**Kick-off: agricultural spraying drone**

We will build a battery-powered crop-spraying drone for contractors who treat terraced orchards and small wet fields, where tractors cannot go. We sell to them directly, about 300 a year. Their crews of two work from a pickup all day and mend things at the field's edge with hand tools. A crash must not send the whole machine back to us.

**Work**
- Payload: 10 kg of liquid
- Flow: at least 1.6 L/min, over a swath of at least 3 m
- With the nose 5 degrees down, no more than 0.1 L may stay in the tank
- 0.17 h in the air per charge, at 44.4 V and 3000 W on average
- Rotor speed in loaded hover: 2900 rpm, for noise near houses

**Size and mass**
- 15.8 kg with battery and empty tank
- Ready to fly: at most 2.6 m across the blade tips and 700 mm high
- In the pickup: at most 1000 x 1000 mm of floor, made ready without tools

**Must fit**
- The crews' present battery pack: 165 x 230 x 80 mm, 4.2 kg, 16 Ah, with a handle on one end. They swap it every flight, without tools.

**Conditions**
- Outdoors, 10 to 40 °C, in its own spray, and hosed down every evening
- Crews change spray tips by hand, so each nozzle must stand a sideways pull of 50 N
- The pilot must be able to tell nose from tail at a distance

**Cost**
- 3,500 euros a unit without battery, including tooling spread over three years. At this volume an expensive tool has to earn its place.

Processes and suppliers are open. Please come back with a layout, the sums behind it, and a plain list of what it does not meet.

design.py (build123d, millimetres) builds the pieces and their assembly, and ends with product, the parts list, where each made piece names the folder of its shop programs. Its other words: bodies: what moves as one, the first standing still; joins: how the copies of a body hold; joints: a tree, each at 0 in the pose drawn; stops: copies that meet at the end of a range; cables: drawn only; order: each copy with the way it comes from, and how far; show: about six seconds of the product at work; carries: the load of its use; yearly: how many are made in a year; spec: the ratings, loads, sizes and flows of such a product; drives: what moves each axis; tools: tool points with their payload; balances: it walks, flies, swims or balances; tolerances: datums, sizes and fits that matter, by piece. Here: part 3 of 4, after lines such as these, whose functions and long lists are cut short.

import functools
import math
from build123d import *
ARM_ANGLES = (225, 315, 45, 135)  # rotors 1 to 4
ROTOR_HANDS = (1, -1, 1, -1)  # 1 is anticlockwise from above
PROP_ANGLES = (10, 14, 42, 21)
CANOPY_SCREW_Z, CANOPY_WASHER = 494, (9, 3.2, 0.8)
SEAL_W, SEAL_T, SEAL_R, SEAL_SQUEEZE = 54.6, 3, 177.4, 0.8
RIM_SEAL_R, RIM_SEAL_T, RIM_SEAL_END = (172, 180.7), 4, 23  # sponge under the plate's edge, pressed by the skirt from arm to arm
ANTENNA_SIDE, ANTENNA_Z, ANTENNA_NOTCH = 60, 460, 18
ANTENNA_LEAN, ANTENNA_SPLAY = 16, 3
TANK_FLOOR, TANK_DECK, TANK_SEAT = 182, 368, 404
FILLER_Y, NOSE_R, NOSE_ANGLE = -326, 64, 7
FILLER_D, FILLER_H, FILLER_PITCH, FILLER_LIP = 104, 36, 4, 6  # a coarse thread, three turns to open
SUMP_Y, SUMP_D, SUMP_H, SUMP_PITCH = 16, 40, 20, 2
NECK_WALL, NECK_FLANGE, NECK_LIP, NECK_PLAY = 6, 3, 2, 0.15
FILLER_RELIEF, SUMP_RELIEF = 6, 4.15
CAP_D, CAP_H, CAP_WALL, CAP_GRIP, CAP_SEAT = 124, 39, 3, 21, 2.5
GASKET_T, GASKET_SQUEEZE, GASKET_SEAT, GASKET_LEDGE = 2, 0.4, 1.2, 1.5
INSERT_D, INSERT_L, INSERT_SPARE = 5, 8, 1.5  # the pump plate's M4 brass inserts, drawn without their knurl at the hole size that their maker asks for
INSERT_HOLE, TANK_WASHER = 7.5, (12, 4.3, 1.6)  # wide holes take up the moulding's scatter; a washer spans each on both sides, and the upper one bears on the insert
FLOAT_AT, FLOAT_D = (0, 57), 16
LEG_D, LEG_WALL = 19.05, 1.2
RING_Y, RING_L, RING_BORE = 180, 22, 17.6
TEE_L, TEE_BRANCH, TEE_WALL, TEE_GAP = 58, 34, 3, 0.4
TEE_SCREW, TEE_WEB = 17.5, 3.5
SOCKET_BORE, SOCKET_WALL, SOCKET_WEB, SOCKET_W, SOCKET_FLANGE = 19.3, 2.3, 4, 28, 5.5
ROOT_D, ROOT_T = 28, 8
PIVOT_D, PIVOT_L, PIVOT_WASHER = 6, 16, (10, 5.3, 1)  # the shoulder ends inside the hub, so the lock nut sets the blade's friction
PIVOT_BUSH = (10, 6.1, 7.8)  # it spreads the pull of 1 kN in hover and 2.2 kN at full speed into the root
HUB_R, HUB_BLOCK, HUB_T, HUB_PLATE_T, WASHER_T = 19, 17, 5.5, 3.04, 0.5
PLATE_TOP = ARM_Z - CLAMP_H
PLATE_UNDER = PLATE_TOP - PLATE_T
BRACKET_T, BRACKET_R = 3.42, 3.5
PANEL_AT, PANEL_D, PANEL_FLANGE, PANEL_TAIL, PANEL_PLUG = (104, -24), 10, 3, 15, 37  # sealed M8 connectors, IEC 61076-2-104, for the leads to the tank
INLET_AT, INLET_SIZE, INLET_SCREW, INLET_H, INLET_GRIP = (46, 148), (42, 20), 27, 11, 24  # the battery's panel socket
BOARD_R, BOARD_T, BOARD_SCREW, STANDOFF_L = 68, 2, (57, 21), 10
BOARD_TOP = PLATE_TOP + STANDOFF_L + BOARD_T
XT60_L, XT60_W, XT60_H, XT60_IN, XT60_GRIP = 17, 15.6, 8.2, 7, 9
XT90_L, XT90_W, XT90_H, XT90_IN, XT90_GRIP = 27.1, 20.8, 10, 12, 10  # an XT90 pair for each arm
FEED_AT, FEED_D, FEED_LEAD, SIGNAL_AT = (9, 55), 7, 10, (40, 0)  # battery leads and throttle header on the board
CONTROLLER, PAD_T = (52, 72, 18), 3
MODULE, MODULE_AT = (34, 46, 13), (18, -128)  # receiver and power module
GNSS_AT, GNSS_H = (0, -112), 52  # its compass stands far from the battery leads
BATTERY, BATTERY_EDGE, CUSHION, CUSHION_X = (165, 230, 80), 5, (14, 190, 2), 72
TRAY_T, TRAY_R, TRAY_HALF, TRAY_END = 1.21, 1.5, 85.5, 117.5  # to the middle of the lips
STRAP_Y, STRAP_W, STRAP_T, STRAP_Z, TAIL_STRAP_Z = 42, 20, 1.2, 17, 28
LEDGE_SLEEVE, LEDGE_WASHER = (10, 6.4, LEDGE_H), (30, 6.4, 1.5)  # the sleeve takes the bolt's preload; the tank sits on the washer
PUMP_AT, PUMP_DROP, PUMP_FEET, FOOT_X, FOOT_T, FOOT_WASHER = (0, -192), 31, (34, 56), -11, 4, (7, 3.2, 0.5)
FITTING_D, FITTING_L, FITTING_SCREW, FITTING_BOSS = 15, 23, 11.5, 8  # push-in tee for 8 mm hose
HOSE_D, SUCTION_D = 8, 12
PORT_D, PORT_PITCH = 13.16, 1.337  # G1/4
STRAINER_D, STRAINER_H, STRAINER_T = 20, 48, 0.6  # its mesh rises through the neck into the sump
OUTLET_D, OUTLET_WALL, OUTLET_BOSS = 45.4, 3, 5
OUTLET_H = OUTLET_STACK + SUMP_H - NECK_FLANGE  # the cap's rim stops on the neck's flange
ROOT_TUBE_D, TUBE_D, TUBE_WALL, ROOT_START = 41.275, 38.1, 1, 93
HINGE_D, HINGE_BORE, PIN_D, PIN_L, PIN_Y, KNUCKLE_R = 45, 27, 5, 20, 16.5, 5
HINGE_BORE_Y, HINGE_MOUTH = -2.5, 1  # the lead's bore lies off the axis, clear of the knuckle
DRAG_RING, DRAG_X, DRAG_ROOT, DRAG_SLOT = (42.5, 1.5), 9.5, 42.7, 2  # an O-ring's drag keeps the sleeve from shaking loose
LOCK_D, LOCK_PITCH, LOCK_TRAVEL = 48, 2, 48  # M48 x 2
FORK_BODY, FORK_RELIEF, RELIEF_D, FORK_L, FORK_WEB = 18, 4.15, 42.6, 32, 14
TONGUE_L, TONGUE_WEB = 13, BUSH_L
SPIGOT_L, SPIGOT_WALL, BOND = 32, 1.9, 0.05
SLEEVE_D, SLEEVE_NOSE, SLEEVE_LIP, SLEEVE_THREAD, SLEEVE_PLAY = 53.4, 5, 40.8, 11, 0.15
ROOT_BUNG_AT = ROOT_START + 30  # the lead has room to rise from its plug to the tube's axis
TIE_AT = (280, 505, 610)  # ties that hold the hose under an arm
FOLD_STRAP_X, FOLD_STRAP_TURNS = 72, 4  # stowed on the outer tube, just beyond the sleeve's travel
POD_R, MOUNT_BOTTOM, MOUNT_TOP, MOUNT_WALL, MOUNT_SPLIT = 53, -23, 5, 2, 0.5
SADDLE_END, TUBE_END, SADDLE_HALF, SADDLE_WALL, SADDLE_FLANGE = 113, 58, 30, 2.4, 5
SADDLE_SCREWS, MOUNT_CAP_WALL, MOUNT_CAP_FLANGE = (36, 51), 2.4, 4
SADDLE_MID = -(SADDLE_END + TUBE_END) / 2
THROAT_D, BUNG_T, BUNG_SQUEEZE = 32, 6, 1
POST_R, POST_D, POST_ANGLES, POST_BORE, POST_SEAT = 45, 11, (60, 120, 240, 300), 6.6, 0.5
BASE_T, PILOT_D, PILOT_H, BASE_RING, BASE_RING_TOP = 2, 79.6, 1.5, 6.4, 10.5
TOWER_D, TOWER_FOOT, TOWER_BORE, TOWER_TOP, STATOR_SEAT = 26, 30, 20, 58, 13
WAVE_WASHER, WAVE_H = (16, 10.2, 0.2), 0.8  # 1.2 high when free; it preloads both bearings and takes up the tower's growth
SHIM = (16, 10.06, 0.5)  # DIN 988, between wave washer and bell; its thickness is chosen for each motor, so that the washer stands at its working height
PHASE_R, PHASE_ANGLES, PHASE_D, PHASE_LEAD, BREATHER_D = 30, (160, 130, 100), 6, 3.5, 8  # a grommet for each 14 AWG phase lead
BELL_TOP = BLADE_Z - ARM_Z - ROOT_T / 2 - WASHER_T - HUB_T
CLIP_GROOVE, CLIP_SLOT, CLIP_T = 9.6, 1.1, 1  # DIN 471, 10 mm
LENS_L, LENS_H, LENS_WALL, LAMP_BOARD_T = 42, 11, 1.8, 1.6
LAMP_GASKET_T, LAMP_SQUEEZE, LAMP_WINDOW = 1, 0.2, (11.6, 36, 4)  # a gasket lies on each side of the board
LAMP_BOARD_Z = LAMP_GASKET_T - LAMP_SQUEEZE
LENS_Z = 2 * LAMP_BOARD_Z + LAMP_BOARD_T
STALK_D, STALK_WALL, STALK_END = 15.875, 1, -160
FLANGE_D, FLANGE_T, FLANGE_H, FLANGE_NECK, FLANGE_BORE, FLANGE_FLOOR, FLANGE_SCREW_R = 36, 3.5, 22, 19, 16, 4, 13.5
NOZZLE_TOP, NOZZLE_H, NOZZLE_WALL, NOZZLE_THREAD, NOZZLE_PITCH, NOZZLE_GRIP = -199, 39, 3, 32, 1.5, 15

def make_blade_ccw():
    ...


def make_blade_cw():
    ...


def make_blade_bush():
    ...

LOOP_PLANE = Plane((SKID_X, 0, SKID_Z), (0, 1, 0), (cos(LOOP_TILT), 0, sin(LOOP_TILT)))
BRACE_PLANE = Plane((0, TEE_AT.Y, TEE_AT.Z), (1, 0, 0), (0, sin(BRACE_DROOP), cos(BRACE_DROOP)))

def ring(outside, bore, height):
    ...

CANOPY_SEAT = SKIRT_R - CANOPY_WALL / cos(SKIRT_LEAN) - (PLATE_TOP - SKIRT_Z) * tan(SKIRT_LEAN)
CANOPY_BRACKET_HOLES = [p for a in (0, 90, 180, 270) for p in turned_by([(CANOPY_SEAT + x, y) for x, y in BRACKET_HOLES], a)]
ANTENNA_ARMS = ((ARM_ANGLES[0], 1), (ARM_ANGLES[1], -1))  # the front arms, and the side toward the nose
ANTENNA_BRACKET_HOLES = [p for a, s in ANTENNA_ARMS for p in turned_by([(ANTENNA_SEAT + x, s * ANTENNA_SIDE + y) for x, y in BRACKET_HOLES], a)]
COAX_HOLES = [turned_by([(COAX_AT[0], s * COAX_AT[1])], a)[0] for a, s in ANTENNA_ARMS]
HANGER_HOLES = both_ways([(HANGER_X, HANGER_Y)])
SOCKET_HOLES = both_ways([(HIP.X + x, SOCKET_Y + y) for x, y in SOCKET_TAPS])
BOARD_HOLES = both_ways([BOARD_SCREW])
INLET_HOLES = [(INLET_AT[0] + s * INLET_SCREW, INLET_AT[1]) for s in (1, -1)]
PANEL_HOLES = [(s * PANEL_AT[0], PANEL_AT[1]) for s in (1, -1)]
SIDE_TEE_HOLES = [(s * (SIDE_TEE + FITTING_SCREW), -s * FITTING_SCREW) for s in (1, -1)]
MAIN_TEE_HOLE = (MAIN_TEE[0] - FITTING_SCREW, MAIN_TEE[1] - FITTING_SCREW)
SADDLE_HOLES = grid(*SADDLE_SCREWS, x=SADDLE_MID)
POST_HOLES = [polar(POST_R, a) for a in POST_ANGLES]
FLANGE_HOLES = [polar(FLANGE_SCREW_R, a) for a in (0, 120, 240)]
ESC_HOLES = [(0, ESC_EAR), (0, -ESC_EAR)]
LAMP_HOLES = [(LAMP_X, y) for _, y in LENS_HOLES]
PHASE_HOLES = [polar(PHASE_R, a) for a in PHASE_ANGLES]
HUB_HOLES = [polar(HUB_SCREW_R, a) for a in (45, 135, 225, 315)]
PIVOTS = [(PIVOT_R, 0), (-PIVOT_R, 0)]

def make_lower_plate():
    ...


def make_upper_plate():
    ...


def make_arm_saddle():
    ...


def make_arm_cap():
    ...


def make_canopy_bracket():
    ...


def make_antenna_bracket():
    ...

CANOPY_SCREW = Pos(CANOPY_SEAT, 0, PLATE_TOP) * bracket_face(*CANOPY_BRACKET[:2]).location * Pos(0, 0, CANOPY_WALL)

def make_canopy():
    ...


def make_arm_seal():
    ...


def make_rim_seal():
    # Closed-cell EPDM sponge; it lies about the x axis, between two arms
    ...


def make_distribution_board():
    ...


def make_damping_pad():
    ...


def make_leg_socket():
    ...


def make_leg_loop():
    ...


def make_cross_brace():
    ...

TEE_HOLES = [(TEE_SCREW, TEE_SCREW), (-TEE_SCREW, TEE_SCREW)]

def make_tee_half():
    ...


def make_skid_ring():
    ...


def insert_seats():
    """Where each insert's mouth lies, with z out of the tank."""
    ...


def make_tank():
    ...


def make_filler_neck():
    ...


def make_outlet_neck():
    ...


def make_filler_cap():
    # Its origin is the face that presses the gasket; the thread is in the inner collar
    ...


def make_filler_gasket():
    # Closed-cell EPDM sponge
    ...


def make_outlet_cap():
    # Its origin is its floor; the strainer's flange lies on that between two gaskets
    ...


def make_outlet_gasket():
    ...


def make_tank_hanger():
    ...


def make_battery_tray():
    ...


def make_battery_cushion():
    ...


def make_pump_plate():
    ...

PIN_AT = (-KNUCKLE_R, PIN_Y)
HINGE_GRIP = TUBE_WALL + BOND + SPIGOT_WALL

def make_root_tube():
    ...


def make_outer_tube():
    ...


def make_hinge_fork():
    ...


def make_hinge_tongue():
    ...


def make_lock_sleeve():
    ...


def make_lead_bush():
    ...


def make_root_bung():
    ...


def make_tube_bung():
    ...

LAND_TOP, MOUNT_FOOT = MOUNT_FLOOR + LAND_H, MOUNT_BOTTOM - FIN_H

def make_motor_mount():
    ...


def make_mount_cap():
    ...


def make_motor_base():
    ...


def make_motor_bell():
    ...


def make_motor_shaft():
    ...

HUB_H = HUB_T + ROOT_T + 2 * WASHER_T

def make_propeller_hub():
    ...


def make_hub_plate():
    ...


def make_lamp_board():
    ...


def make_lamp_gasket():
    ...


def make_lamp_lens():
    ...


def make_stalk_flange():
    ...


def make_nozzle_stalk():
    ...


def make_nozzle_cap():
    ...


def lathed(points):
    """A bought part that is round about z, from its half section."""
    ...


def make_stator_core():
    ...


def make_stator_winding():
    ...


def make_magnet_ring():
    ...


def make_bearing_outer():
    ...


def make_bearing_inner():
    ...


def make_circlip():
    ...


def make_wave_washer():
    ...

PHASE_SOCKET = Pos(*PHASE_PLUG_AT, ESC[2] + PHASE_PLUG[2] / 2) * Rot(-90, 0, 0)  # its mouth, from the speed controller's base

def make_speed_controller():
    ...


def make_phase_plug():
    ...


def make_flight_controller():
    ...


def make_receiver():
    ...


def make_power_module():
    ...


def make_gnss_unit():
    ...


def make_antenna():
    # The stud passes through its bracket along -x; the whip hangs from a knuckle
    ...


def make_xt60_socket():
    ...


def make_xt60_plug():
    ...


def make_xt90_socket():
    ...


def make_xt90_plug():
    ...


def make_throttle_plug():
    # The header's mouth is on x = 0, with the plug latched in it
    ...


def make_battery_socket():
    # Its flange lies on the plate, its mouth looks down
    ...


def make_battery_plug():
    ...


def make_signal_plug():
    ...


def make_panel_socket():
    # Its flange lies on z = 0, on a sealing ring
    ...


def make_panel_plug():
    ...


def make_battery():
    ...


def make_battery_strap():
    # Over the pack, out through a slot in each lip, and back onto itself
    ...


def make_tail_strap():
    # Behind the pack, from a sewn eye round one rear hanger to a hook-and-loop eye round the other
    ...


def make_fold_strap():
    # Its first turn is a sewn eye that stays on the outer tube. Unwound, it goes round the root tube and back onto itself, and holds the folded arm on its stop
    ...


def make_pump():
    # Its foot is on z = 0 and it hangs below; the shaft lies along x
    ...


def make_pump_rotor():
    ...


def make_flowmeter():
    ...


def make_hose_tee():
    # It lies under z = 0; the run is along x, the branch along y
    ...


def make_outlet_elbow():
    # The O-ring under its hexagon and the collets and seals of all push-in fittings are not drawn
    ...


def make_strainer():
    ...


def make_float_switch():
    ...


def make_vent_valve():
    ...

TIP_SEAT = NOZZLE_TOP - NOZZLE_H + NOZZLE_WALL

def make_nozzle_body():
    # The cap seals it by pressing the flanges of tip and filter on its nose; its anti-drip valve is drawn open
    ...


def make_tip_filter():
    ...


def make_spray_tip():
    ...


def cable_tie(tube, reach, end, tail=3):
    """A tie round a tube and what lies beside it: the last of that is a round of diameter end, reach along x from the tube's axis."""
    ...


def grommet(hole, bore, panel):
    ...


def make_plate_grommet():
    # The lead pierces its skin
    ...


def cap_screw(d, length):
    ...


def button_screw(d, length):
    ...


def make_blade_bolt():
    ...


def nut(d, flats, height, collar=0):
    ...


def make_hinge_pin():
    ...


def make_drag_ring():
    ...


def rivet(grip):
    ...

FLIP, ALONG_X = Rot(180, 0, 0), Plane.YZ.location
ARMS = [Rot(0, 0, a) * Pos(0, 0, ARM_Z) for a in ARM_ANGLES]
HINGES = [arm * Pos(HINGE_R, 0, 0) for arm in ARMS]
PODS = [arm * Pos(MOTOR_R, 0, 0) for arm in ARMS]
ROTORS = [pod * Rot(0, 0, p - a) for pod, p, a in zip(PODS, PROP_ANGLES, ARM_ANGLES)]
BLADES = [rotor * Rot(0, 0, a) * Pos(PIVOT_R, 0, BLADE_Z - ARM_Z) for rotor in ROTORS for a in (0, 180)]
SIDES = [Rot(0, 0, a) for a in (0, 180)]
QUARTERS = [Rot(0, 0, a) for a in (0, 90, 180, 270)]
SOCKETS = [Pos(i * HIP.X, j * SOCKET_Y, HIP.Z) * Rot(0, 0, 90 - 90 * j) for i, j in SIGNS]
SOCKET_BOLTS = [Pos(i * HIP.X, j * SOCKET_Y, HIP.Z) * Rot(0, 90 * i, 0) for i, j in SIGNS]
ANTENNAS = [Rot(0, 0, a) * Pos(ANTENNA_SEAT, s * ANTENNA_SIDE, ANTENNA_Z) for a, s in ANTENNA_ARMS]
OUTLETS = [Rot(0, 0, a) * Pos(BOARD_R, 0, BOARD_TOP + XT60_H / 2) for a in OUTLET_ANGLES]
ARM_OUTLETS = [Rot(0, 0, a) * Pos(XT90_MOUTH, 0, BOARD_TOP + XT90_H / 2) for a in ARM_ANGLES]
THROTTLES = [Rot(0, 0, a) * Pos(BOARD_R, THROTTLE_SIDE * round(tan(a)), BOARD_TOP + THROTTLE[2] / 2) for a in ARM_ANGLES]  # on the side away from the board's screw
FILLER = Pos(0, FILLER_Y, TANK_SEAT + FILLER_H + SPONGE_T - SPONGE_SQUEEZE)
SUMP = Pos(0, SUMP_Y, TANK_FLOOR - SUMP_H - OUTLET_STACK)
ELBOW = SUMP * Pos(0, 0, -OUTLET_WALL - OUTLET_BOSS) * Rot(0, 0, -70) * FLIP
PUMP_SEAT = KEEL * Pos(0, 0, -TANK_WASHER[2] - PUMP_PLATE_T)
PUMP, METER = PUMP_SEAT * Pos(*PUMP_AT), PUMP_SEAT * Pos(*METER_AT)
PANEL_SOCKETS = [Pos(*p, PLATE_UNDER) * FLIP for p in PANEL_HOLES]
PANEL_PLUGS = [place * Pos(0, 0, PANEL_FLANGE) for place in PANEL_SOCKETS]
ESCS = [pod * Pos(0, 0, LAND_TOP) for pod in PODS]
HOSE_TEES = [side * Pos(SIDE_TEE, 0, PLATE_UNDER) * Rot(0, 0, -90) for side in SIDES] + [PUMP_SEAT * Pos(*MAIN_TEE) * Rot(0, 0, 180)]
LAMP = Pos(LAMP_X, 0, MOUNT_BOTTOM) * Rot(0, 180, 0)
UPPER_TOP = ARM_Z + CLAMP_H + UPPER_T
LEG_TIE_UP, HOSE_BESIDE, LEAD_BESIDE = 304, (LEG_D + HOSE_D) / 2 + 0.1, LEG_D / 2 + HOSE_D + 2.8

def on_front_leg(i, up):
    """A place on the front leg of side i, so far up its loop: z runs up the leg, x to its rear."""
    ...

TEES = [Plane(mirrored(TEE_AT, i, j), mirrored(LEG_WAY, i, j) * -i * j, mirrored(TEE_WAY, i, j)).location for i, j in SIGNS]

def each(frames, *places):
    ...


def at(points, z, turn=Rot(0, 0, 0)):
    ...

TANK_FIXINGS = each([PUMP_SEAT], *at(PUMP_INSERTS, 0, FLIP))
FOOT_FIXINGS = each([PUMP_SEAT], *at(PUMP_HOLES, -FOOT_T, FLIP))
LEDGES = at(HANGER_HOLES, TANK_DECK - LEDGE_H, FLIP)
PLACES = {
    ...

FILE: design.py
    "Canopy bracket": each(QUARTERS, Pos(CANOPY_SEAT, 0, PLATE_TOP)),
    "Canopy washer": each(QUARTERS, CANOPY_SCREW),
    "Canopy screw, nylon patch": each(QUARTERS, CANOPY_SCREW * Pos(0, 0, CANOPY_WASHER[2])),
    "Bracket screw, thread lock": at(CANOPY_BRACKET_HOLES, PLATE_UNDER, FLIP) + at(ANTENNA_BRACKET_HOLES, PLATE_TOP),
    "Arm seal": each(ARMS, Pos(SEAL_R, 0, 0) * ALONG_X),
    "Rim seal": each(QUARTERS, Pos(0, 0, PLATE_UNDER - RIM_SEAL_T)),
    "Antenna bracket": each(ANTENNAS, Pos(0, 0, PLATE_UNDER - ANTENNA_Z) * FLIP),
    "Antenna": [place * Rot(s * ANTENNA_SPLAY, 0, 0) for place, (_, s) in zip(ANTENNAS, ANTENNA_ARMS)],
    "Antenna nut": each(ANTENNAS, Pos(-BRACKET_T, 0, 0) * ALONG_X * FLIP),
    "Plate grommet": at(COAX_HOLES, PLATE_TOP),
    "Sensor socket": PANEL_SOCKETS[:1],
    "Pump socket": PANEL_SOCKETS[1:],
    "Panel nut": at(PANEL_HOLES, PLATE_TOP),
    "Sensor plug": PANEL_PLUGS[:1],
    "Pump plug": PANEL_PLUGS[1:],
    "Standoff": at(BOARD_HOLES, PLATE_TOP),
    "Board screw, thread lock": at(BOARD_HOLES, PLATE_UNDER, FLIP) + at(BOARD_HOLES, BOARD_TOP),
    "Distribution board": [Pos(0, 0, BOARD_TOP - BOARD_T)],
    "XT60 socket": each(OUTLETS, Pos(0, 0, -XT60_H / 2)),
    "XT60 plug": OUTLETS,
    "XT90 socket": each(ARM_OUTLETS, Pos(0, 0, -XT90_H / 2)),
    "XT90 plug": ARM_OUTLETS,
    "Throttle plug": THROTTLES,
    "Signal plug": at([SIGNAL_AT], BOARD_TOP),
    "Damping pad": [Pos(0, 0, BOARD_TOP)],
    "Flight controller": [Pos(0, 0, BOARD_TOP + PAD_T)],
    "Receiver": [Pos(-MODULE_AT[0], MODULE_AT[1], PLATE_TOP)],
    "Power module": at([MODULE_AT], PLATE_TOP),
    "GNSS unit": at([GNSS_AT], UPPER_TOP),
    "Battery socket": at([INLET_AT], PLATE_TOP),
    "Inlet screw, thread lock": at(INLET_HOLES, PLATE_UNDER, FLIP),
    "Battery plug": at([INLET_AT], PLATE_TOP - INLET_H),
    "Battery": [Pos(0, 0, TANK_DECK + TRAY_T + CUSHION[2])],
    "Battery cushion": at([(k * CUSHION_X, 0) for k in (-1, 0, 1)], TANK_DECK + TRAY_T),
    "Battery strap": at([(0, STRAP_Y), (0, -STRAP_Y)], TANK_DECK),
    "Tail strap": [Pos(0, 0, TANK_DECK + TAIL_STRAP_Z)],
    "Battery tray": [Pos(0, 0, TANK_DECK)],
    "Leg socket": SOCKETS,
    "Socket screw, thread lock": at(SOCKET_HOLES, PLATE_TOP),
    "Leg bolt": each(SOCKET_BOLTS, Pos(0, 0, SOCKET_BORE / 2 + SOCKET_WALL)),
    "Leg nut": each(SOCKET_BOLTS, FLIP * Pos(0, 0, SOCKET_BORE / 2 + SOCKET_WALL)),
    "Leg loop": each(SIDES, LOOP_PLANE.location),
    "Skid ring": each(SIDES, *(LOOP_PLANE.location * Pos(s * RING_Y - RING_L / 2, 0, 0) * ALONG_X for s in (1, -1))),
    "Cross brace": each(SIDES, BRACE_PLANE.location),
    "Tee half": each(TEES, Rot(0, 180, 0), Rot(0, 0, 0)),
    "Tee screw": each(TEES, *at(TEE_HOLES, TEE_GAP / 2 + TEE_WEB)),
    "Tee nut": each(TEES, *at(TEE_HOLES, -TEE_GAP / 2 - TEE_WEB, FLIP)),
    "Leg tie": [on_front_leg(i, LEG_TIE_UP) for i in (1, -1)],
    "Tank": [Pos(0, 0, 0)],
    "Filler neck": [Pos(0, FILLER_Y, TANK_SEAT)],
    "Outlet neck": [Pos(0, SUMP_Y, TANK_FLOOR) * FLIP],
    "Tank insert": insert_seats(),
    "Tank hanger": at(HANGER_HOLES, TANK_DECK + TRAY_T),
    "Hanger screw, thread lock": at(HANGER_HOLES, PLATE_TOP),
    "Ledge sleeve": each(LEDGES, FLIP),
    "Ledge washer": LEDGES,
    "Ledge bolt, thread lock": each(LEDGES, Pos(0, 0, LEDGE_WASHER[2])),
    "Tank washer": TANK_FIXINGS + insert_seats(),
    "Tank screw, thread lock": each(TANK_FIXINGS, Pos(0, 0, TANK_WASHER[2])),
    "Filler cap": [FILLER],
    "Filler gasket": [FILLER * FLIP],
    "Vent valve": [FILLER * Pos(0, 0, CAP_WALL)],
    "Outlet cap": [SUMP],
    "Strainer": [SUMP * Pos(0, 0, GASKET_T - GASKET_SQUEEZE)],
    "Outlet gasket": [SUMP * Pos(0, 0, z - GASKET_SQUEEZE) for z in (0, GASKET_T + STRAINER_T)],
    "Outlet elbow": [ELBOW],
    "Float switch": at([FLOAT_AT], TANK_FLOOR),
    "Pump plate": [PUMP_SEAT],
    "Pump": [PUMP],
    "Pump shaft": [PUMP * Pos(0, 0, -PUMP_DROP)],
    "Flowmeter": [METER],
    "Foot washer": FOOT_FIXINGS,
    "Pump screw, thread lock": each(FOOT_FIXINGS, Pos(0, 0, FOOT_WASHER[2])),
    "Hose tee": HOSE_TEES,
    "Side tee screw": at(SIDE_TEE_HOLES, PLATE_UNDER - FITTING_BOSS, FLIP),
    "Side tee nut": at(SIDE_TEE_HOLES, PLATE_TOP),
    "Main tee screw, thread lock": each([PUMP_SEAT], *at([MAIN_TEE_HOLE], -FITTING_BOSS, FLIP)),
    "Root tube": each(ARMS, Pos(ROOT_START, 0, 0)),
    "Hinge fork": HINGES,
    "Fork rivet": each(HINGES, Pos(-FORK_L - SPIGOT_L / 2, 0, ROOT_TUBE_D / 2)),
    "Hinge pin": each(HINGES, Pos(*PIN_AT, -PIN_L / 2)),
    "Fork bush": each(HINGES, Pos(-FORK_WEB, HINGE_BORE_Y, 0) * ALONG_X),
    "Root bung": each(ARMS, Pos(ROOT_BUNG_AT, 0, 0) * ALONG_X),
    "Root tie": each(ARMS, Pos(TIE_AT[0], 0, 0) * Rot(0, 90, 0)),
    "Hinge tongue": HINGES,
    "Tongue bush": each(HINGES, Pos(0, HINGE_BORE_Y, 0) * ALONG_X),
    "Drag ring": each(HINGES, Pos(DRAG_X, 0, 0) * ALONG_X),
    "Lock sleeve": HINGES,
    "Outer tube": each(HINGES, Pos(TONGUE_L, 0, 0)),
    "Tongue rivet": each(HINGES, Pos(TONGUE_L + SPIGOT_L / 2, 0, TUBE_D / 2)),
    "Mount rivet": each(PODS, Pos(SADDLE_MID, 0, TUBE_D / 2 + MOUNT_CAP_WALL)),
    "Arm tie": each(ARMS, *(Pos(r, 0, 0) * Rot(0, 90, 0) for r in TIE_AT[1:])),
    "Fold strap": each(HINGES, Pos(FOLD_STRAP_X, 0, 0) * ALONG_X),
    "Tube bung": each(PODS, Pos(-TUBE_END - BUNG_T - 2, 0, 0) * ALONG_X),
    "Motor mount": PODS,
    "Mount cap": each(PODS, Pos(SADDLE_MID, 0, 0)),
    "Mount screw, thread lock": each(PODS, *at(SADDLE_HOLES, MOUNT_SPLIT + MOUNT_CAP_FLANGE)),
    "Speed controller": ESCS,
    "Controller screw, thread lock": each(PODS, *at(ESC_HOLES, LAND_TOP + 2)),
    "Phase plug": each(ESCS, PHASE_SOCKET),
    "Motor base": PODS,
    "Motor screw, thread lock": each(PODS, *at(POST_HOLES, POST_SEAT, FLIP)),
    "Phase grommet": each(PODS, *at(PHASE_HOLES, MOUNT_TOP + BASE_T)),
    "Stator core": PODS,
    "Stator winding": PODS,

    "Bearing outer": each(PODS, Pos(0, 0, MOUNT_TOP), Pos(0, 0, TOWER_TOP) * FLIP),
    "Bearing inner": each(PODS, Pos(0, 0, MOUNT_TOP), Pos(0, 0, TOWER_TOP) * FLIP),
    "Motor bell": ROTORS,
    "Magnet ring": ROTORS,
    "Motor shaft": ROTORS,
    "Wave washer": each(ROTORS, Pos(0, 0, TOWER_TOP)),
    "Shim ring": each(ROTORS, Pos(0, 0, TOWER_TOP + WAVE_H)),
    "Circlip": each(ROTORS, Pos(0, 0, MOUNT_TOP - CLIP_T)),
    "Propeller hub": each(ROTORS, Pos(0, 0, BELL_TOP)),
    "Hub plate": each(ROTORS, Pos(0, 0, BELL_TOP + HUB_H)),
    "Hub screw, thread lock": each(ROTORS, *at(HUB_HOLES, BELL_TOP + HUB_H + HUB_PLATE_T)),
    "Blade CCW": [place for k, place in enumerate(BLADES) if ROTOR_HANDS[k // 2] > 0],
    "Blade CW": [place for k, place in enumerate(BLADES) if ROTOR_HANDS[k // 2] < 0],
    "Blade bush": each(BLADES, Pos(0, 0, -PIVOT_BUSH[2] / 2)),
    "Friction washer": each(BLADES, Pos(0, 0, -ROOT_T / 2 - WASHER_T), Pos(0, 0, ROOT_T / 2)),
    "Pivot bolt": each(ROTORS, *at(PIVOTS, BELL_TOP + HUB_H + HUB_PLATE_T - PIVOT_L)),
    "Pivot washer": each(ROTORS, *at(PIVOTS, BELL_TOP, FLIP)),
    "Pivot nut": each(ROTORS, *at(PIVOTS, BELL_TOP - PIVOT_WASHER[2], FLIP)),
    "Lamp gasket": each(PODS, LAMP * Pos(0, 0, -LAMP_SQUEEZE), LAMP * Pos(0, 0, LAMP_BOARD_Z + LAMP_BOARD_T)),
    "Lamp board": each(PODS, LAMP * Pos(0, 0, LAMP_BOARD_Z)),
    "Red lens": each(PODS[:2], LAMP * Pos(0, 0, LENS_Z)),
    "Green lens": each(PODS[2:], LAMP * Pos(0, 0, LENS_Z)),
    "Lens screw, nylon patch": each(PODS, *at(LAMP_HOLES, MOUNT_BOTTOM - LENS_Z - LENS_WALL, FLIP)),
    "Stalk flange": each(PODS, Pos(0, 0, MOUNT_FOOT) * FLIP),
    "Flange screw, thread lock": each(PODS, *at(FLANGE_HOLES, MOUNT_FOOT - FLANGE_T, FLIP)),
    "Nozzle stalk": each(PODS, Pos(0, 0, STALK_END)),
    "Nozzle body": PODS,
    "Tip filter": each(PODS, Pos(0, 0, TIP_SEAT + 2)),
    "Spray tip": [pod * Pos(0, 0, TIP_SEAT) * Rot(0, 0, 90 - a) for pod, a in zip(PODS, ARM_ANGLES)],  # the fans lie across the track
    "Nozzle cap": each(PODS, Pos(0, 0, NOZZLE_TOP) * FLIP),
}


def copies(name, piece):
    return [place * piece for place in PLACES[name]]


if __name__ == "__main__":
    assembly = Compound(children=[
        *copies("Lower plate", make_lower_plate()),  # Lower plate
        *copies("Upper plate", make_upper_plate()),  # Upper plate
        *copies("Arm saddle", make_arm_saddle()),  # Arm saddle
        *copies("Arm cap", make_arm_cap()),  # Arm cap
        *copies("Saddle screw, thread lock", button_screw(4, 8)),  # Saddle screw, thread lock
        *copies("Key screw, thread lock", button_screw(3, 8)),  # Key screw, thread lock
        *copies("Clamp screw, thread lock", cap_screw(4, 35)),  # Clamp screw, thread lock
        *copies("Canopy", make_canopy()),  # Canopy
        *copies("Canopy bracket", make_canopy_bracket()),  # Canopy bracket
        *copies("Canopy washer", ring(*CANOPY_WASHER)),  # Canopy washer
        *copies("Canopy screw, nylon patch", button_screw(3, 6)),  # Canopy screw, nylon patch
        *copies("Bracket screw, thread lock", button_screw(3, 6)),  # Bracket screw, thread lock
        *copies("Arm seal", make_arm_seal()),  # Arm seal
        *copies("Rim seal", make_rim_seal()),  # Rim seal
        *copies("Antenna bracket", make_antenna_bracket()),  # Antenna bracket
        *copies("Antenna", make_antenna()),  # Antenna
        *copies("Antenna nut", nut(6, 10, 3)),  # Antenna nut
        *copies("Plate grommet", make_plate_grommet()),  # Plate grommet
        *copies("Sensor socket", make_panel_socket()),  # Sensor socket
        *copies("Pump socket", make_panel_socket()),  # Pump socket
        *copies("Panel nut", nut(PANEL_D, 12, 2.5)),  # Panel nut
        *copies("Sensor plug", make_panel_plug()),  # Sensor plug
        *copies("Pump plug", make_panel_plug()),  # Pump plug
        *copies("Standoff", nut(3, 5.5, STANDOFF_L)),  # Standoff
        *copies("Board screw, thread lock", button_screw(3, 6)),  # Board screw, thread lock
        *copies("Distribution board", make_distribution_board()),  # Distribution board
        *copies("XT60 socket", make_xt60_socket()),  # XT60 socket
        *copies("XT60 plug", make_xt60_plug()),  # XT60 plug
        *copies("XT90 socket", make_xt90_socket()),  # XT90 socket
        *copies("XT90 plug", make_xt90_plug()),  # XT90 plug
        *copies("Throttle plug", make_throttle_plug()),  # Throttle plug
        *copies("Signal plug", make_signal_plug()),  # Signal plug
        *copies("Damping pad", make_damping_pad()),  # Damping pad
        *copies("Flight controller", make_flight_controller()),  # Flight controller
        *copies("Receiver", make_receiver()),  # Receiver
        *copies("Power module", make_power_module()),  # Power module
        *copies("GNSS unit", make_gnss_unit()),  # GNSS unit
        *copies("Battery socket", make_battery_socket()),  # Battery socket
        *copies("Inlet screw, thread lock", button_screw(3, 6)),  # Inlet screw, thread lock
        *copies("Battery plug", make_battery_plug()),  # Battery plug
        *copies("Battery", make_battery()),  # Battery
        *copies("Battery cushion", make_battery_cushion()),  # Battery cushion
        *copies("Battery strap", make_battery_strap()),  # Battery strap
        *copies("Tail strap", make_tail_strap()),  # Tail strap
        *copies("Battery tray", make_battery_tray()),  # Battery tray
        *copies("Leg socket", make_leg_socket()),  # Leg socket
        *copies("Socket screw, thread lock", button_screw(4, 8)),  # Socket screw, thread lock
        *copies("Leg bolt", cap_screw(4, 30)),  # Leg bolt
        *copies("Leg nut", nut(4, 7, 3.2, 1.8)),  # Leg nut
        *copies("Leg loop", make_leg_loop()),  # Leg loop
        *copies("Skid ring", make_skid_ring()),  # Skid ring
        *copies("Cross brace", make_cross_brace()),  # Cross brace
        *copies("Tee half", make_tee_half()),  # Tee half
        *copies("Tee screw", cap_screw(3, 12)),  # Tee screw
        *copies("Tee nut", nut(3, 5.5, 2.4, 1.6)),  # Tee nut
        *copies("Leg tie", cable_tie(LEG_D, LEAD_BESIDE, 6.5, tail=22)),  # Leg tie
        *copies("Tank", make_tank()),  # Tank
        *copies("Filler neck", make_filler_neck()),  # Filler neck
        *copies("Outlet neck", make_outlet_neck()),  # Outlet neck
        *copies("Tank insert", lathed([(2, 0), (INSERT_D / 2, 0), (INSERT_D / 2, -INSERT_L), (2, -INSERT_L)])),  # Tank insert
        *copies("Tank hanger", make_tank_hanger()),  # Tank hanger
        *copies("Hanger screw, thread lock", button_screw(6, 16)),  # Hanger screw, thread lock
        *copies("Ledge sleeve", ring(*LEDGE_SLEEVE)),  # Ledge sleeve
        *copies("Ledge washer", ring(*LEDGE_WASHER)),  # Ledge washer
        *copies("Ledge bolt, thread lock", cap_screw(6, 40)),  # Ledge bolt, thread lock
        *copies("Tank washer", ring(*TANK_WASHER)),  # Tank washer
        *copies("Tank screw, thread lock", button_screw(4, 16)),  # Tank screw, thread lock
        *copies("Filler cap", make_filler_cap()),  # Filler cap
        *copies("Filler gasket", make_filler_gasket()),  # Filler gasket
        *copies("Vent valve", make_vent_valve()),  # Vent valve
        *copies("Outlet cap", make_outlet_cap()),  # Outlet cap
        *copies("Strainer", make_strainer()),  # Strainer
        *copies("Outlet gasket", make_outlet_gasket()),  # Outlet gasket
        *copies("Outlet elbow", make_outlet_elbow()),  # Outlet elbow
        *copies("Float switch", make_float_switch()),  # Float switch
        *copies("Pump plate", make_pump_plate()),  # Pump plate
        *copies("Pump", make_pump()),  # Pump
        *copies("Pump shaft", make_pump_rotor()),  # Pump shaft
        *copies("Flowmeter", make_flowmeter()),  # Flowmeter
        *copies("Foot washer", ring(*FOOT_WASHER)),  # Foot washer
        *copies("Pump screw, thread lock", button_screw(3, 10)),  # Pump screw, thread lock
        *copies("Hose tee", make_hose_tee()),  # Hose tee
        *copies("Side tee screw", cap_screw(3, 16)),  # Side tee screw
        *copies("Side tee nut", nut(3, 5.5, 2.4, 1.6)),  # Side tee nut
        *copies("Main tee screw, thread lock", cap_screw(3, 14)),  # Main tee screw, thread lock
        *copies("Root tube", make_root_tube()),  # Root tube
        *copies("Hinge fork", make_hinge_fork()),  # Hinge fork
        *copies("Fork rivet", rivet(HINGE_GRIP)),  # Fork rivet
        *copies("Hinge pin", make_hinge_pin()),  # Hinge pin
        *copies("Fork bush", make_lead_bush()),  # Fork bush
        *copies("Root bung", make_root_bung()),  # Root bung
        *copies("Root tie", cable_tie(ROOT_TUBE_D, (ROOT_TUBE_D + HOSE_D) / 2, HOSE_D + 0.6)),  # Root tie
        *copies("Hinge tongue", make_hinge_tongue()),  # Hinge tongue
        *copies("Tongue bush", make_lead_bush()),  # Tongue bush
        *copies("Drag ring", make_drag_ring()),  # Drag ring
        *copies("Lock sleeve", make_lock_sleeve()),  # Lock sleeve
        *copies("Outer tube", make_outer_tube()),  # Outer tube
        *copies("Tongue rivet", rivet(HINGE_GRIP)),  # Tongue rivet
        *copies("Mount rivet", rivet(TUBE_WALL + MOUNT_CAP_WALL)),  # Mount rivet
        *copies("Arm tie", cable_tie(TUBE_D, (TUBE_D + HOSE_D) / 2, HOSE_D + 0.6)),  # Arm tie
        *copies("Fold strap", make_fold_strap()),  # Fold strap
        *copies("Tube bung", make_tube_bung()),  # Tube bung
        *copies("Motor mount", make_motor_mount()),  # Motor mount
        *copies("Mount cap", make_mount_cap()),  # Mount cap
        *copies("Mount screw, thread lock", cap_screw(3, 10)),  # Mount screw, thread lock
        *copies("Speed controller", make_speed_controller()),  # Speed controller
        *copies("Controller screw, thread lock", button_screw(3, 8)),  # Controller screw, thread lock
        *copies("Phase plug", make_phase_plug()),  # Phase plug
        *copies("Motor base", make_motor_base()),  # Motor base
        *copies("Motor screw, thread lock", cap_screw(3, 10)),  # Motor screw, thread lock
        *copies("Phase grommet", grommet(PHASE_D, PHASE_LEAD + 0.5, BASE_T)),  # Phase grommet
        *copies("Stator core", make_stator_core()),  # Stator core
        *copies("Stator winding", make_stator_winding()),  # Stator winding
        *copies("Bearing outer", make_bearing_outer()),  # Bearing outer
        *copies("Bearing inner", make_bearing_inner()),  # Bearing inner
        *copies("Motor bell", make_motor_bell()),  # Motor bell
        *copies("Magnet ring", make_magnet_ring()),  # Magnet ring
        *copies("Motor shaft", make_motor_shaft()),  # Motor shaft
        *copies("Wave washer", make_wave_washer()),  # Wave washer
        *copies("Shim ring", ring(*SHIM)),  # Shim ring
        *copies("Circlip", make_circlip()),  # Circlip
        *copies("Propeller hub", make_propeller_hub()),  # Propeller hub
        *copies("Hub plate", make_hub_plate()),  # Hub plate
        *copies("Hub screw, thread lock", cap_screw(3, 25)),  # Hub screw, thread lock
        *copies("Blade CCW", make_blade_ccw()),  # Blade CCW
        *copies("Blade CW", make_blade_cw()),  # Blade CW
        *copies("Blade bush", make_blade_bush()),  # Blade bush
        *copies("Friction washer", ring(ROOT_D - 2, PIVOT_D + 0.2, WASHER_T)),  # Friction washer
        *copies("Pivot bolt", make_blade_bolt()),  # Pivot bolt
        *copies("Pivot washer", ring(*PIVOT_WASHER)),  # Pivot washer
        *copies("Pivot nut", nut(5, 8, 4.7, 1.5)),  # Pivot nut
        *copies("Lamp gasket", make_lamp_gasket()),  # Lamp gasket
        *copies("Lamp board", make_lamp_board()),  # Lamp board
        *copies("Red lens", make_lamp_lens()),  # Red lens
        *copies("Green lens", make_lamp_lens()),  # Green lens
        *copies("Lens screw, nylon patch", cap_screw(3, 10)),  # Lens screw, nylon patch
        *copies("Stalk flange", make_stalk_flange()),  # Stalk flange
        *copies("Flange screw, thread lock", button_screw(3, 8)),  # Flange screw, thread lock
        *copies("Nozzle stalk", make_nozzle_stalk()),  # Nozzle stalk
        *copies("Nozzle body", make_nozzle_body()),  # Nozzle body
        *copies("Tip filter", make_tip_filter()),  # Tip filter
        *copies("Spray tip", make_spray_tip()),  # Spray tip
        *copies("Nozzle cap", make_nozzle_cap()),  # Nozzle cap
    ])


# ---- The product

def names(*pieces):
    return [f"{piece}-{n + 1}" for piece in pieces for n in range(len(PLACES[piece]))]


def share(k, *pieces, of=4):
    """The copies of these pieces that belong to number k (from 0) of the four arms, or of the two sides."""
    return [name for piece in pieces for n, name in enumerate(names(piece)) if n * of // len(PLACES[piece]) == k]


def point(place, *local):
    return [round(v, 3) for v in (place * Pos(*local)).position]


def way(place, *local):
    return [round(v, 5) for v in ((place * Pos(*local)).position - place.position).normalized()]


def fit(copy_names, local=(0, 0, 1), travel=20):
    """Steps that bring copies in from a direction of their own coordinates."""
    steps = {}
    for name in copy_names:
        piece, _, n = name.rpartition("-")
        steps.setdefault(tuple(way(PLACES[piece][int(n) - 1], *local)), []).append(name)
    return [{"put": group, "from": list(side), "travel": travel} for side, group in steps.items()]


def group(name, steps, side, travel):
    return [{"group": name, "steps": steps}, {"put": ["@" + name], "from": list(side), "travel": travel}]


def thread(male, d, pitch, start, end):
    return {"male": male, "d": d, "pitch": pitch, "from": list(start), "to": list(end)}


def made(material, finish, **more):
    return {"material": material, "finish": finish, **more}


def unit(name, material, finish, grams, **more):
    return {"bought": name, "material": material, "finish": finish, "grams": grams, **more}


def standard(name):
    return {"bought": name, "material": "stainless steel 304", "finish": "stainless steel"}


def panel_socket(kind):
    return unit("sealed M8 panel receptacle with flying leads, IP67, " + kind, "brass", "nickel", 6,
                threads=[thread(True, PANEL_D, 0.75, (0, 0, 0), (0, 0, 3 - PANEL_TAIL)), thread(False, 8, 1, (0, 0, PANEL_FLANGE), (0, 0, -4))])


def panel_plug(kind):
    return unit("M8 plug, moulded on its lead, IP67, " + kind, "PA6", "black plastic", 6, threads=[thread(True, 8, 1, (0, 0, 0), (0, 0, -6.3))])


ALU, HARD_ALU, SHEET_ALU, PROFILE_ALU = "aluminium 6061-T6", "aluminium 7075-T6", "aluminium 5052-H32", "aluminium 6063-T6"
BLACK, BLUE, RED = "#1c1c1f anodised aluminium", "#2c45b4 anodised aluminium", "#c8203c anodised aluminium"
PUMP_UNIT = "diaphragm pump with brushless motor and sensorless driver, 44.4 V 60 W, 5 L/min, 4 bar"
STATOR_UNIT = "frameless outrunner motor stator 9816, 36 slots, 100 KV, 44.4 V, 34 A rated, sensorless"
BLIND_RIVET = unit("blind rivet 3.2 x 6, dome, aluminium, grip 1.5 to 3.5", "aluminium AlMg3.5", "aluminium", 0.3, set=True)
PIECES = {
    "Lower plate": made(HARD_ALU, BLACK),
    "Upper plate": made(HARD_ALU, BLACK),
    "Arm saddle": made(HARD_ALU, BLACK),
    "Arm cap": made(HARD_ALU, BLACK),
    "Saddle screw, thread lock": standard("ISO7380 M4x8"),
    "Key screw, thread lock": standard("ISO7380 M3x8"),
    "Clamp screw, thread lock": standard("ISO4762 M4x35"),
    "Canopy": made("ASA", "#2f62cc plastic"),
    "Canopy bracket": made(SHEET_ALU, "aluminium"),
    "Canopy washer": unit("plastic washer M3, 3.2 x 9 x 0.8, wide, nylon", "PA6", "black plastic", 0.05),
    "Canopy screw, nylon patch": standard("ISO7380 M3x6"),
    "Bracket screw, thread lock": standard("ISO7380 M3x6"),
    "Arm seal": made("rubber EPDM", "black rubber"),
    "Rim seal": made("foam", "black foam"),
    "Antenna bracket": made(SHEET_ALU, "aluminium"),
    "Antenna": unit("whip antenna 2.4 GHz with bulkhead stud", "ASA", "black plastic", 22, threads=[thread(True, 6, 1, (0, 0, 0), (-9, 0, 0))]),
    "Antenna nut": standard("ISO4035 M6"),
    "Plate grommet": unit("membrane grommet, hole 12, for cable 1.5 to 3, panel 2.4", "rubber EPDM", "black rubber", 0.8),
    "Sensor socket": panel_socket("4 pins, 30 V, 3 A"),
    "Pump socket": panel_socket("3 pins, 60 V, 3 A"),
    "Panel nut": unit("panel nut M10 x 0.75, 12 across flats", "brass", "nickel", 1, threads=[thread(False, PANEL_D, 0.75, (0, 0, 0), (0, 0, 2.5))]),
    "Sensor plug": panel_plug("4 pins, straight, 30 V, 3 A"),
    "Pump plug": panel_plug("3 pins, straight, 60 V, 3 A"),
    "Standoff": unit("hexagon standoff M3 x 10, female-female, 5.5 across flats, aluminium", "aluminium", "aluminium", 0.6, threads=[thread(False, 3, 0.5, (0, 0, 0), (0, 0, STANDOFF_L))]),
    "Board screw, thread lock": standard("ISO7380 M3x6"),
    "Distribution board": made("FR4", "black plastic"),
    "XT60 socket": unit("board socket XT60IPW-M with signal pin, 60 A", "PA6", "yellow plastic", 4),
    "XT60 plug": unit("cable plug XT60I-F with signal pin, 60 A", "PA6", "yellow plastic", 4),
    "XT90 socket": unit("board socket XT90PW-M, 40 A continuous, 90 A peak", "PA6", "yellow plastic", 10),
    "XT90 plug": unit("cable plug XT90-F, 40 A continuous, 90 A peak, for 10 AWG", "PA6", "yellow plastic", 8),
    "Throttle plug": unit("JST ZE side-entry header with latching plug, 2 poles", "PA6", "white plastic", 0.4),
    "Signal plug": unit("JST XH header with plug, 6 poles", "PA6", "white plastic", 1),
    "Damping pad": made("foam", "dark grey foam"),
    "Flight controller": unit("agricultural flight controller with gyroscopes, accelerometers and barometer, 5 V 5 W", "aluminium", BLACK, 90),
    "Receiver": unit("radio receiver 2.4 GHz, 5 V 1 W", "ABS", "black plastic", 20),
    "Power module": unit("power module 44.4 V to 5 V 3 A, with voltage sensing", "aluminium", BLACK, 35),
    "GNSS unit": unit("GNSS receiver and compass on a stand, 5 V 1 W", "ABS", "black plastic", 45),
    "Battery socket": unit("panel socket with two 12 mm contacts, 300 A", "PA6", "black plastic", 55,
                           threads=[thread(False, 3, 0.5, (x, 0, 0), (x, 0, 4)) for x in (INLET_SCREW, -INLET_SCREW)]),
    "Inlet screw, thread lock": standard("ISO7380 M3x6"),
    "Battery plug": unit("anti-spark plug with two 12 mm contacts, 300 A", "PA6", "black plastic", 48),
    "Battery": unit("lithium polymer battery pack 12S, 44.4 V 16 Ah 20C, with handle, protection board and thermistor", "PVC", "#4f9cb8 plastic", 4200),
    "Battery cushion": made("rubber EPDM", "black rubber"),
    "Battery strap": unit("hook-and-loop battery strap, 20 mm webbing", "fabric", "black fabric", 9, flexible=True),
    "Tail strap": unit("hook-and-loop strap with an eye, 20 mm webbing, 400 long", "fabric", "black fabric", 8, flexible=True),
    "Battery tray": made(SHEET_ALU, "aluminium"),
    "Leg socket": made(PROFILE_ALU, BLACK),
    "Socket screw, thread lock": standard("ISO7380 M4x8"),
    "Leg bolt": standard("ISO4762 M4x30"),
    "Leg nut": standard("ISO10511 M4"),
    "Leg loop": made(ALU, RED),
    "Skid ring": made("rubber EPDM", "black rubber"),
    "Cross brace": made(ALU, RED),
    "Tee half": made("PA6-GF30", "black plastic"),
    "Tee screw": standard("ISO4762 M3x12"),
    "Tee nut": standard("ISO10511 M3"),
    "Leg tie": unit("cable tie 4.8 x 200, nylon, 220 N", "PA6", "white plastic", 1, flexible=True),
    "Tank": made("HDPE", "white plastic"),
    "Filler neck": made("HDPE", "white plastic", threads=[thread(True, FILLER_D, FILLER_PITCH, (0, 0, FILLER_H - FILLER_LIP), (0, 0, NECK_FLANGE + FILLER_RELIEF))]),
    "Outlet neck": made("HDPE", "white plastic", threads=[thread(True, SUMP_D, SUMP_PITCH, (0, 0, SUMP_H), (0, 0, NECK_FLANGE + SUMP_RELIEF))]),
    "Tank insert": {"bought": "INSERT M4x8"},
    "Tank hanger": made(PROFILE_ALU, "aluminium"),
    "Hanger screw, thread lock": standard("ISO7380 M6x16"),
    "Ledge sleeve": unit("aluminium spacer sleeve 6.4 x 10 x 25", "aluminium", "aluminium", 3.1),
    "Ledge washer": unit("penny washer M6, 6.4 x 30 x 1.5, stainless", "stainless steel 304", "stainless steel", 8),
    "Ledge bolt, thread lock": standard("ISO4762 M6x40"),
    "Tank washer": unit("thick washer 4.3 x 12 x 1.6, DIN 7349, stainless", "stainless steel 304", "stainless steel", 1.2),
    "Tank screw, thread lock": standard("ISO7380 M4x16"),
    "Filler cap": made("PP", "white plastic", threads=[thread(False, FILLER_D, FILLER_PITCH, (0, 0, -CAP_GRIP), (0, 0, 0))]),
    "Filler gasket": made("foam", "black foam"),
    "Vent valve": unit("push-in tank breather valve, 6 mm", "silicone", "white rubber", 0.4),
    "Outlet cap": made("PP", "white plastic", threads=[thread(False, SUMP_D, SUMP_PITCH, (0, 0, OUTLET_H), (0, 0, 0)),
                                                       thread(False, PORT_D, PORT_PITCH, (0, 0, -OUTLET_WALL - OUTLET_BOSS), (0, 0, 0))]),
    "Strainer": unit("flanged suction strainer, 50 mesh", "stainless steel 316", "stainless steel", 5),
    "Outlet gasket": made("rubber EPDM", "black rubber"),
    "Outlet elbow": unit("push-in elbow G1/4 for 12 mm hose", "acetal (POM)", "black plastic", 18, threads=[thread(True, PORT_D, PORT_PITCH, (0, 0, 0), (0, 0, -7))]),
    "Float switch": unit("reed float switch with a rubber bung for a 16 mm hole", "rubber EPDM", "black rubber", 9),
    "Pump plate": made(ALU, BLACK),
    "Pump": unit(PUMP_UNIT, "PA6-GF30", "#1d2a44 plastic", 305),
    "Pump shaft": unit(PUMP_UNIT, "stainless steel 420", "steel", 80),
    "Flowmeter": unit("pulse flowmeter 0.2 to 6 L/min, 5 V, for 12 mm hose", "acetal (POM)", "black plastic", 45),
    "Foot washer": standard("ISO7089 M3"),
    "Pump screw, thread lock": standard("ISO7380 M3x10"),
    "Hose tee": unit("push-in tee for 8 mm hose, with a fixing hole", "acetal (POM)", "black plastic", 11),
    "Side tee screw": standard("ISO4762 M3x16"),
    "Side tee nut": standard("ISO10511 M3"),
    "Main tee screw, thread lock": standard("ISO4762 M3x14"),
    "Root tube": made(HARD_ALU, BLACK),
    "Hinge fork": made(HARD_ALU, BLACK, threads=[thread(True, LOCK_D, LOCK_PITCH, (-FORK_BODY - FORK_RELIEF, 0, 0), (-FORK_L, 0, 0))]),
    "Fork rivet": dict(BLIND_RIVET),
    "Hinge pin": unit("hardened dowel pin 5 m6 x 20, stainless, ISO 8734", "stainless steel 420", "stainless steel", 3),
    "Fork bush": made("PA6", "black plastic", folder="lead_bush"),
    "Root bung": made("rubber EPDM", "black rubber"),
    "Root tie": unit("cable tie 4.8 x 200, nylon, 220 N", "PA6", "black plastic", 1, flexible=True),
    "Hinge tongue": made(HARD_ALU, BLACK),
    "Tongue bush": made("PA6", "black plastic", folder="lead_bush"),
    "Drag ring": {"bought": "ORING 42.5x1.5", "material": "rubber EPDM"},
    "Lock sleeve": made(ALU, BLACK, threads=[thread(False, LOCK_D, LOCK_PITCH, (-FORK_L, 0, 0), (SLEEVE_THREAD - FORK_L, 0, 0))]),
    "Outer tube": made(HARD_ALU, BLACK),
    "Tongue rivet": dict(BLIND_RIVET),
    "Mount rivet": dict(BLIND_RIVET),
    "Arm tie": unit("cable tie 4.8 x 200, nylon, 220 N", "PA6", "black plastic", 1, flexible=True),
    "Fold strap": unit("hook-and-loop strap with an eye, 20 mm webbing, 550 long", "fabric", "black fabric", 11),
    "Tube bung": made("rubber EPDM", "black rubber"),
    "Motor mount": made("aluminium A380", "#2c45b4 paint"),
    "Mount cap": made(PROFILE_ALU, BLUE),
    "Mount screw, thread lock": standard("ISO4762 M3x10"),
    "Speed controller": unit("potted sensorless speed controller (ESC) 80 A, 44.4 V, with a phase socket and a 12 V lamp output", "aluminium", BLACK, 70),
    "Controller screw, thread lock": standard("ISO7380 M3x8"),
    "Phase plug": unit("keyed cable plug with three 4 mm contacts, 80 A", "PA6", "yellow plastic", 6),
    "Motor base": made(ALU, BLUE),
    "Motor screw, thread lock": standard("ISO4762 M3x10"),
    "Phase grommet": unit("low cable grommet, hole 6, bore 4, panel 2", "rubber EPDM", "black rubber", 0.3),
    "Stator core": unit(STATOR_UNIT, "electrical steel M270-35A", "dark grey paint", 235),
    "Stator winding": unit(STATOR_UNIT, "copper", "copper", 105),
    "Bearing outer": {"bought": "BEARING 6900"},
    "Bearing inner": {"bought": "BEARING 6900"},
    "Motor bell": made(ALU, BLUE),
    "Magnet ring": unit("frameless outrunner motor rotor 9816, 42 magnets in a nickel-plated ring", "steel", "#e4e6ee paint", 168),
    "Motor shaft": made("stainless steel 420", "stainless steel"),
    "Wave washer": unit("wave spring washer 10 x 16 x 0.2, for 10 mm shaft, 30 N", "spring steel", "steel", 0.19, flexible=True),
    "Shim ring": unit("shim ring 10 x 16 x 0.5, steel, DIN 988", "steel strip, cold rolled", "steel", 0.48),
    "Circlip": unit("shaft circlip DIN 471 10 x 1, groove 9.6 x 1.1", "spring steel", "blackened spring steel", 0.43, flexible=True),
    "Propeller hub": made(ALU, BLACK),
    "Hub plate": made(ALU, BLACK),
    "Hub screw, thread lock": standard("ISO4762 M3x25"),
    "Blade CCW": made("PA6-GF30", "#4a4b52 plastic"),
    "Blade CW": made("PA6-GF30", "#4a4b52 plastic"),
    "Blade bush": made("brass C360", "brass"),
    "Friction washer": unit("ptfe washer 6.2 x 26 x 0.5", "PTFE", "white plastic", 0.4),
    "Pivot bolt": unit("shoulder screw 6 x 16, M5, ISO 7379, stainless", "stainless steel 304", "stainless steel", 7.3, threads=[thread(True, 5, 0.8, (0, 0, 0), (0, 0, -9.5))]),
    "Pivot washer": standard("ISO7089 M5"),
    "Pivot nut": standard("ISO7040 M5"),
    "Lamp gasket": made("rubber EPDM", "black rubber"),
    "Lamp board": made("FR4", "white plastic"),
    "Red lens": made("PC", "#ff2038 plastic", folder="lamp_lens"),
    "Green lens": made("PC", "#30e090 plastic", folder="lamp_lens"),
    "Lens screw, nylon patch": standard("ISO4762 M3x10"),
    "Stalk flange": made(ALU, BLACK),
    "Flange screw, thread lock": standard("ISO7380 M3x8"),
    "Nozzle stalk": made(ALU, BLACK),
    "Nozzle body": unit("nozzle body with anti-drip valve and push-in inlet for 8 mm hose", "PA6-GF30", "black plastic", 34,
                        threads=[thread(True, NOZZLE_THREAD, NOZZLE_PITCH, (0, 0, NOZZLE_TOP - 12), (0, 0, NOZZLE_TOP + 2))]),
    "Tip filter": unit("nozzle filter, 100 mesh", "PP", "grey plastic", 1),
    "Spray tip": unit("flat fan tip 110 degrees, 0.45 L/min at 3 bar", "acetal (POM)", "#1c8a6c plastic", 1),
    "Nozzle cap": made("PP", "#22a884 plastic", threads=[thread(False, NOZZLE_THREAD, NOZZLE_PITCH, (0, 0, 0), (0, 0, NOZZLE_GRIP))]),
}
for piece, entry in PIECES.items():
    if "bought" not in entry:
        entry.setdefault("folder", piece.lower().replace(" ", "_"))

LENSES = names("Red lens", "Green lens")
BLADE_NAMES = [f"Blade {'CCW' if hand > 0 else 'CW'}-{k // 2 * 2 + n}" for k, hand in enumerate(ROTOR_HANDS) for n in (1, 2)]
UNLOCKED = 360 * LOCK_TRAVEL / LOCK_PITCH
WORLD, X, BACK_X, Y, BACK_Y, Z, BELOW = Pos(0, 0, 0), (1, 0, 0), (-1, 0, 0), (0, 1, 0), (0, -1, 0), (0, 0, 1), (0, 0, -1)


def stowed(k):
    """Joint values that lay the blades of rotor k back along its arm."""
    return {f"rotor {k + 1}": (ARM_ANGLES[k] + 90 - PROP_ANGLES[k]) % 360, f"blade {k + 1}a": 90, f"blade {k + 1}b": -90}


def cable(d, finish, *stations):
    """Each station is (place, point, direction) on the frame, or ends with the name of another body."""
    return {"d": d, "finish": finish, "through": [[body[0] if body else "frame", point(place, *p), way(place, *v)] for place, p, v, *body in stations]}


bodies = {"frame": ["Lower plate-1"], "pump shaft": ["Pump shaft-1"]}
joints = [{"name": "pump", "type": "hinge", "on": "frame", "moves": "pump shaft", "at": point(PUMP, 0, 0, -PUMP_DROP), "axis": X}]
drives = [{"joint": "pump", "by": ["Pump-1", "Pump shaft-1"], "rated": 0.15, "peak": 0.3, "speed": 18000}]  # 1.67 mL a turn takes 0.11 N m at 3 bar, with its losses
joins, stops, cables, arm_steps, propeller_steps = [], [], [], [], []
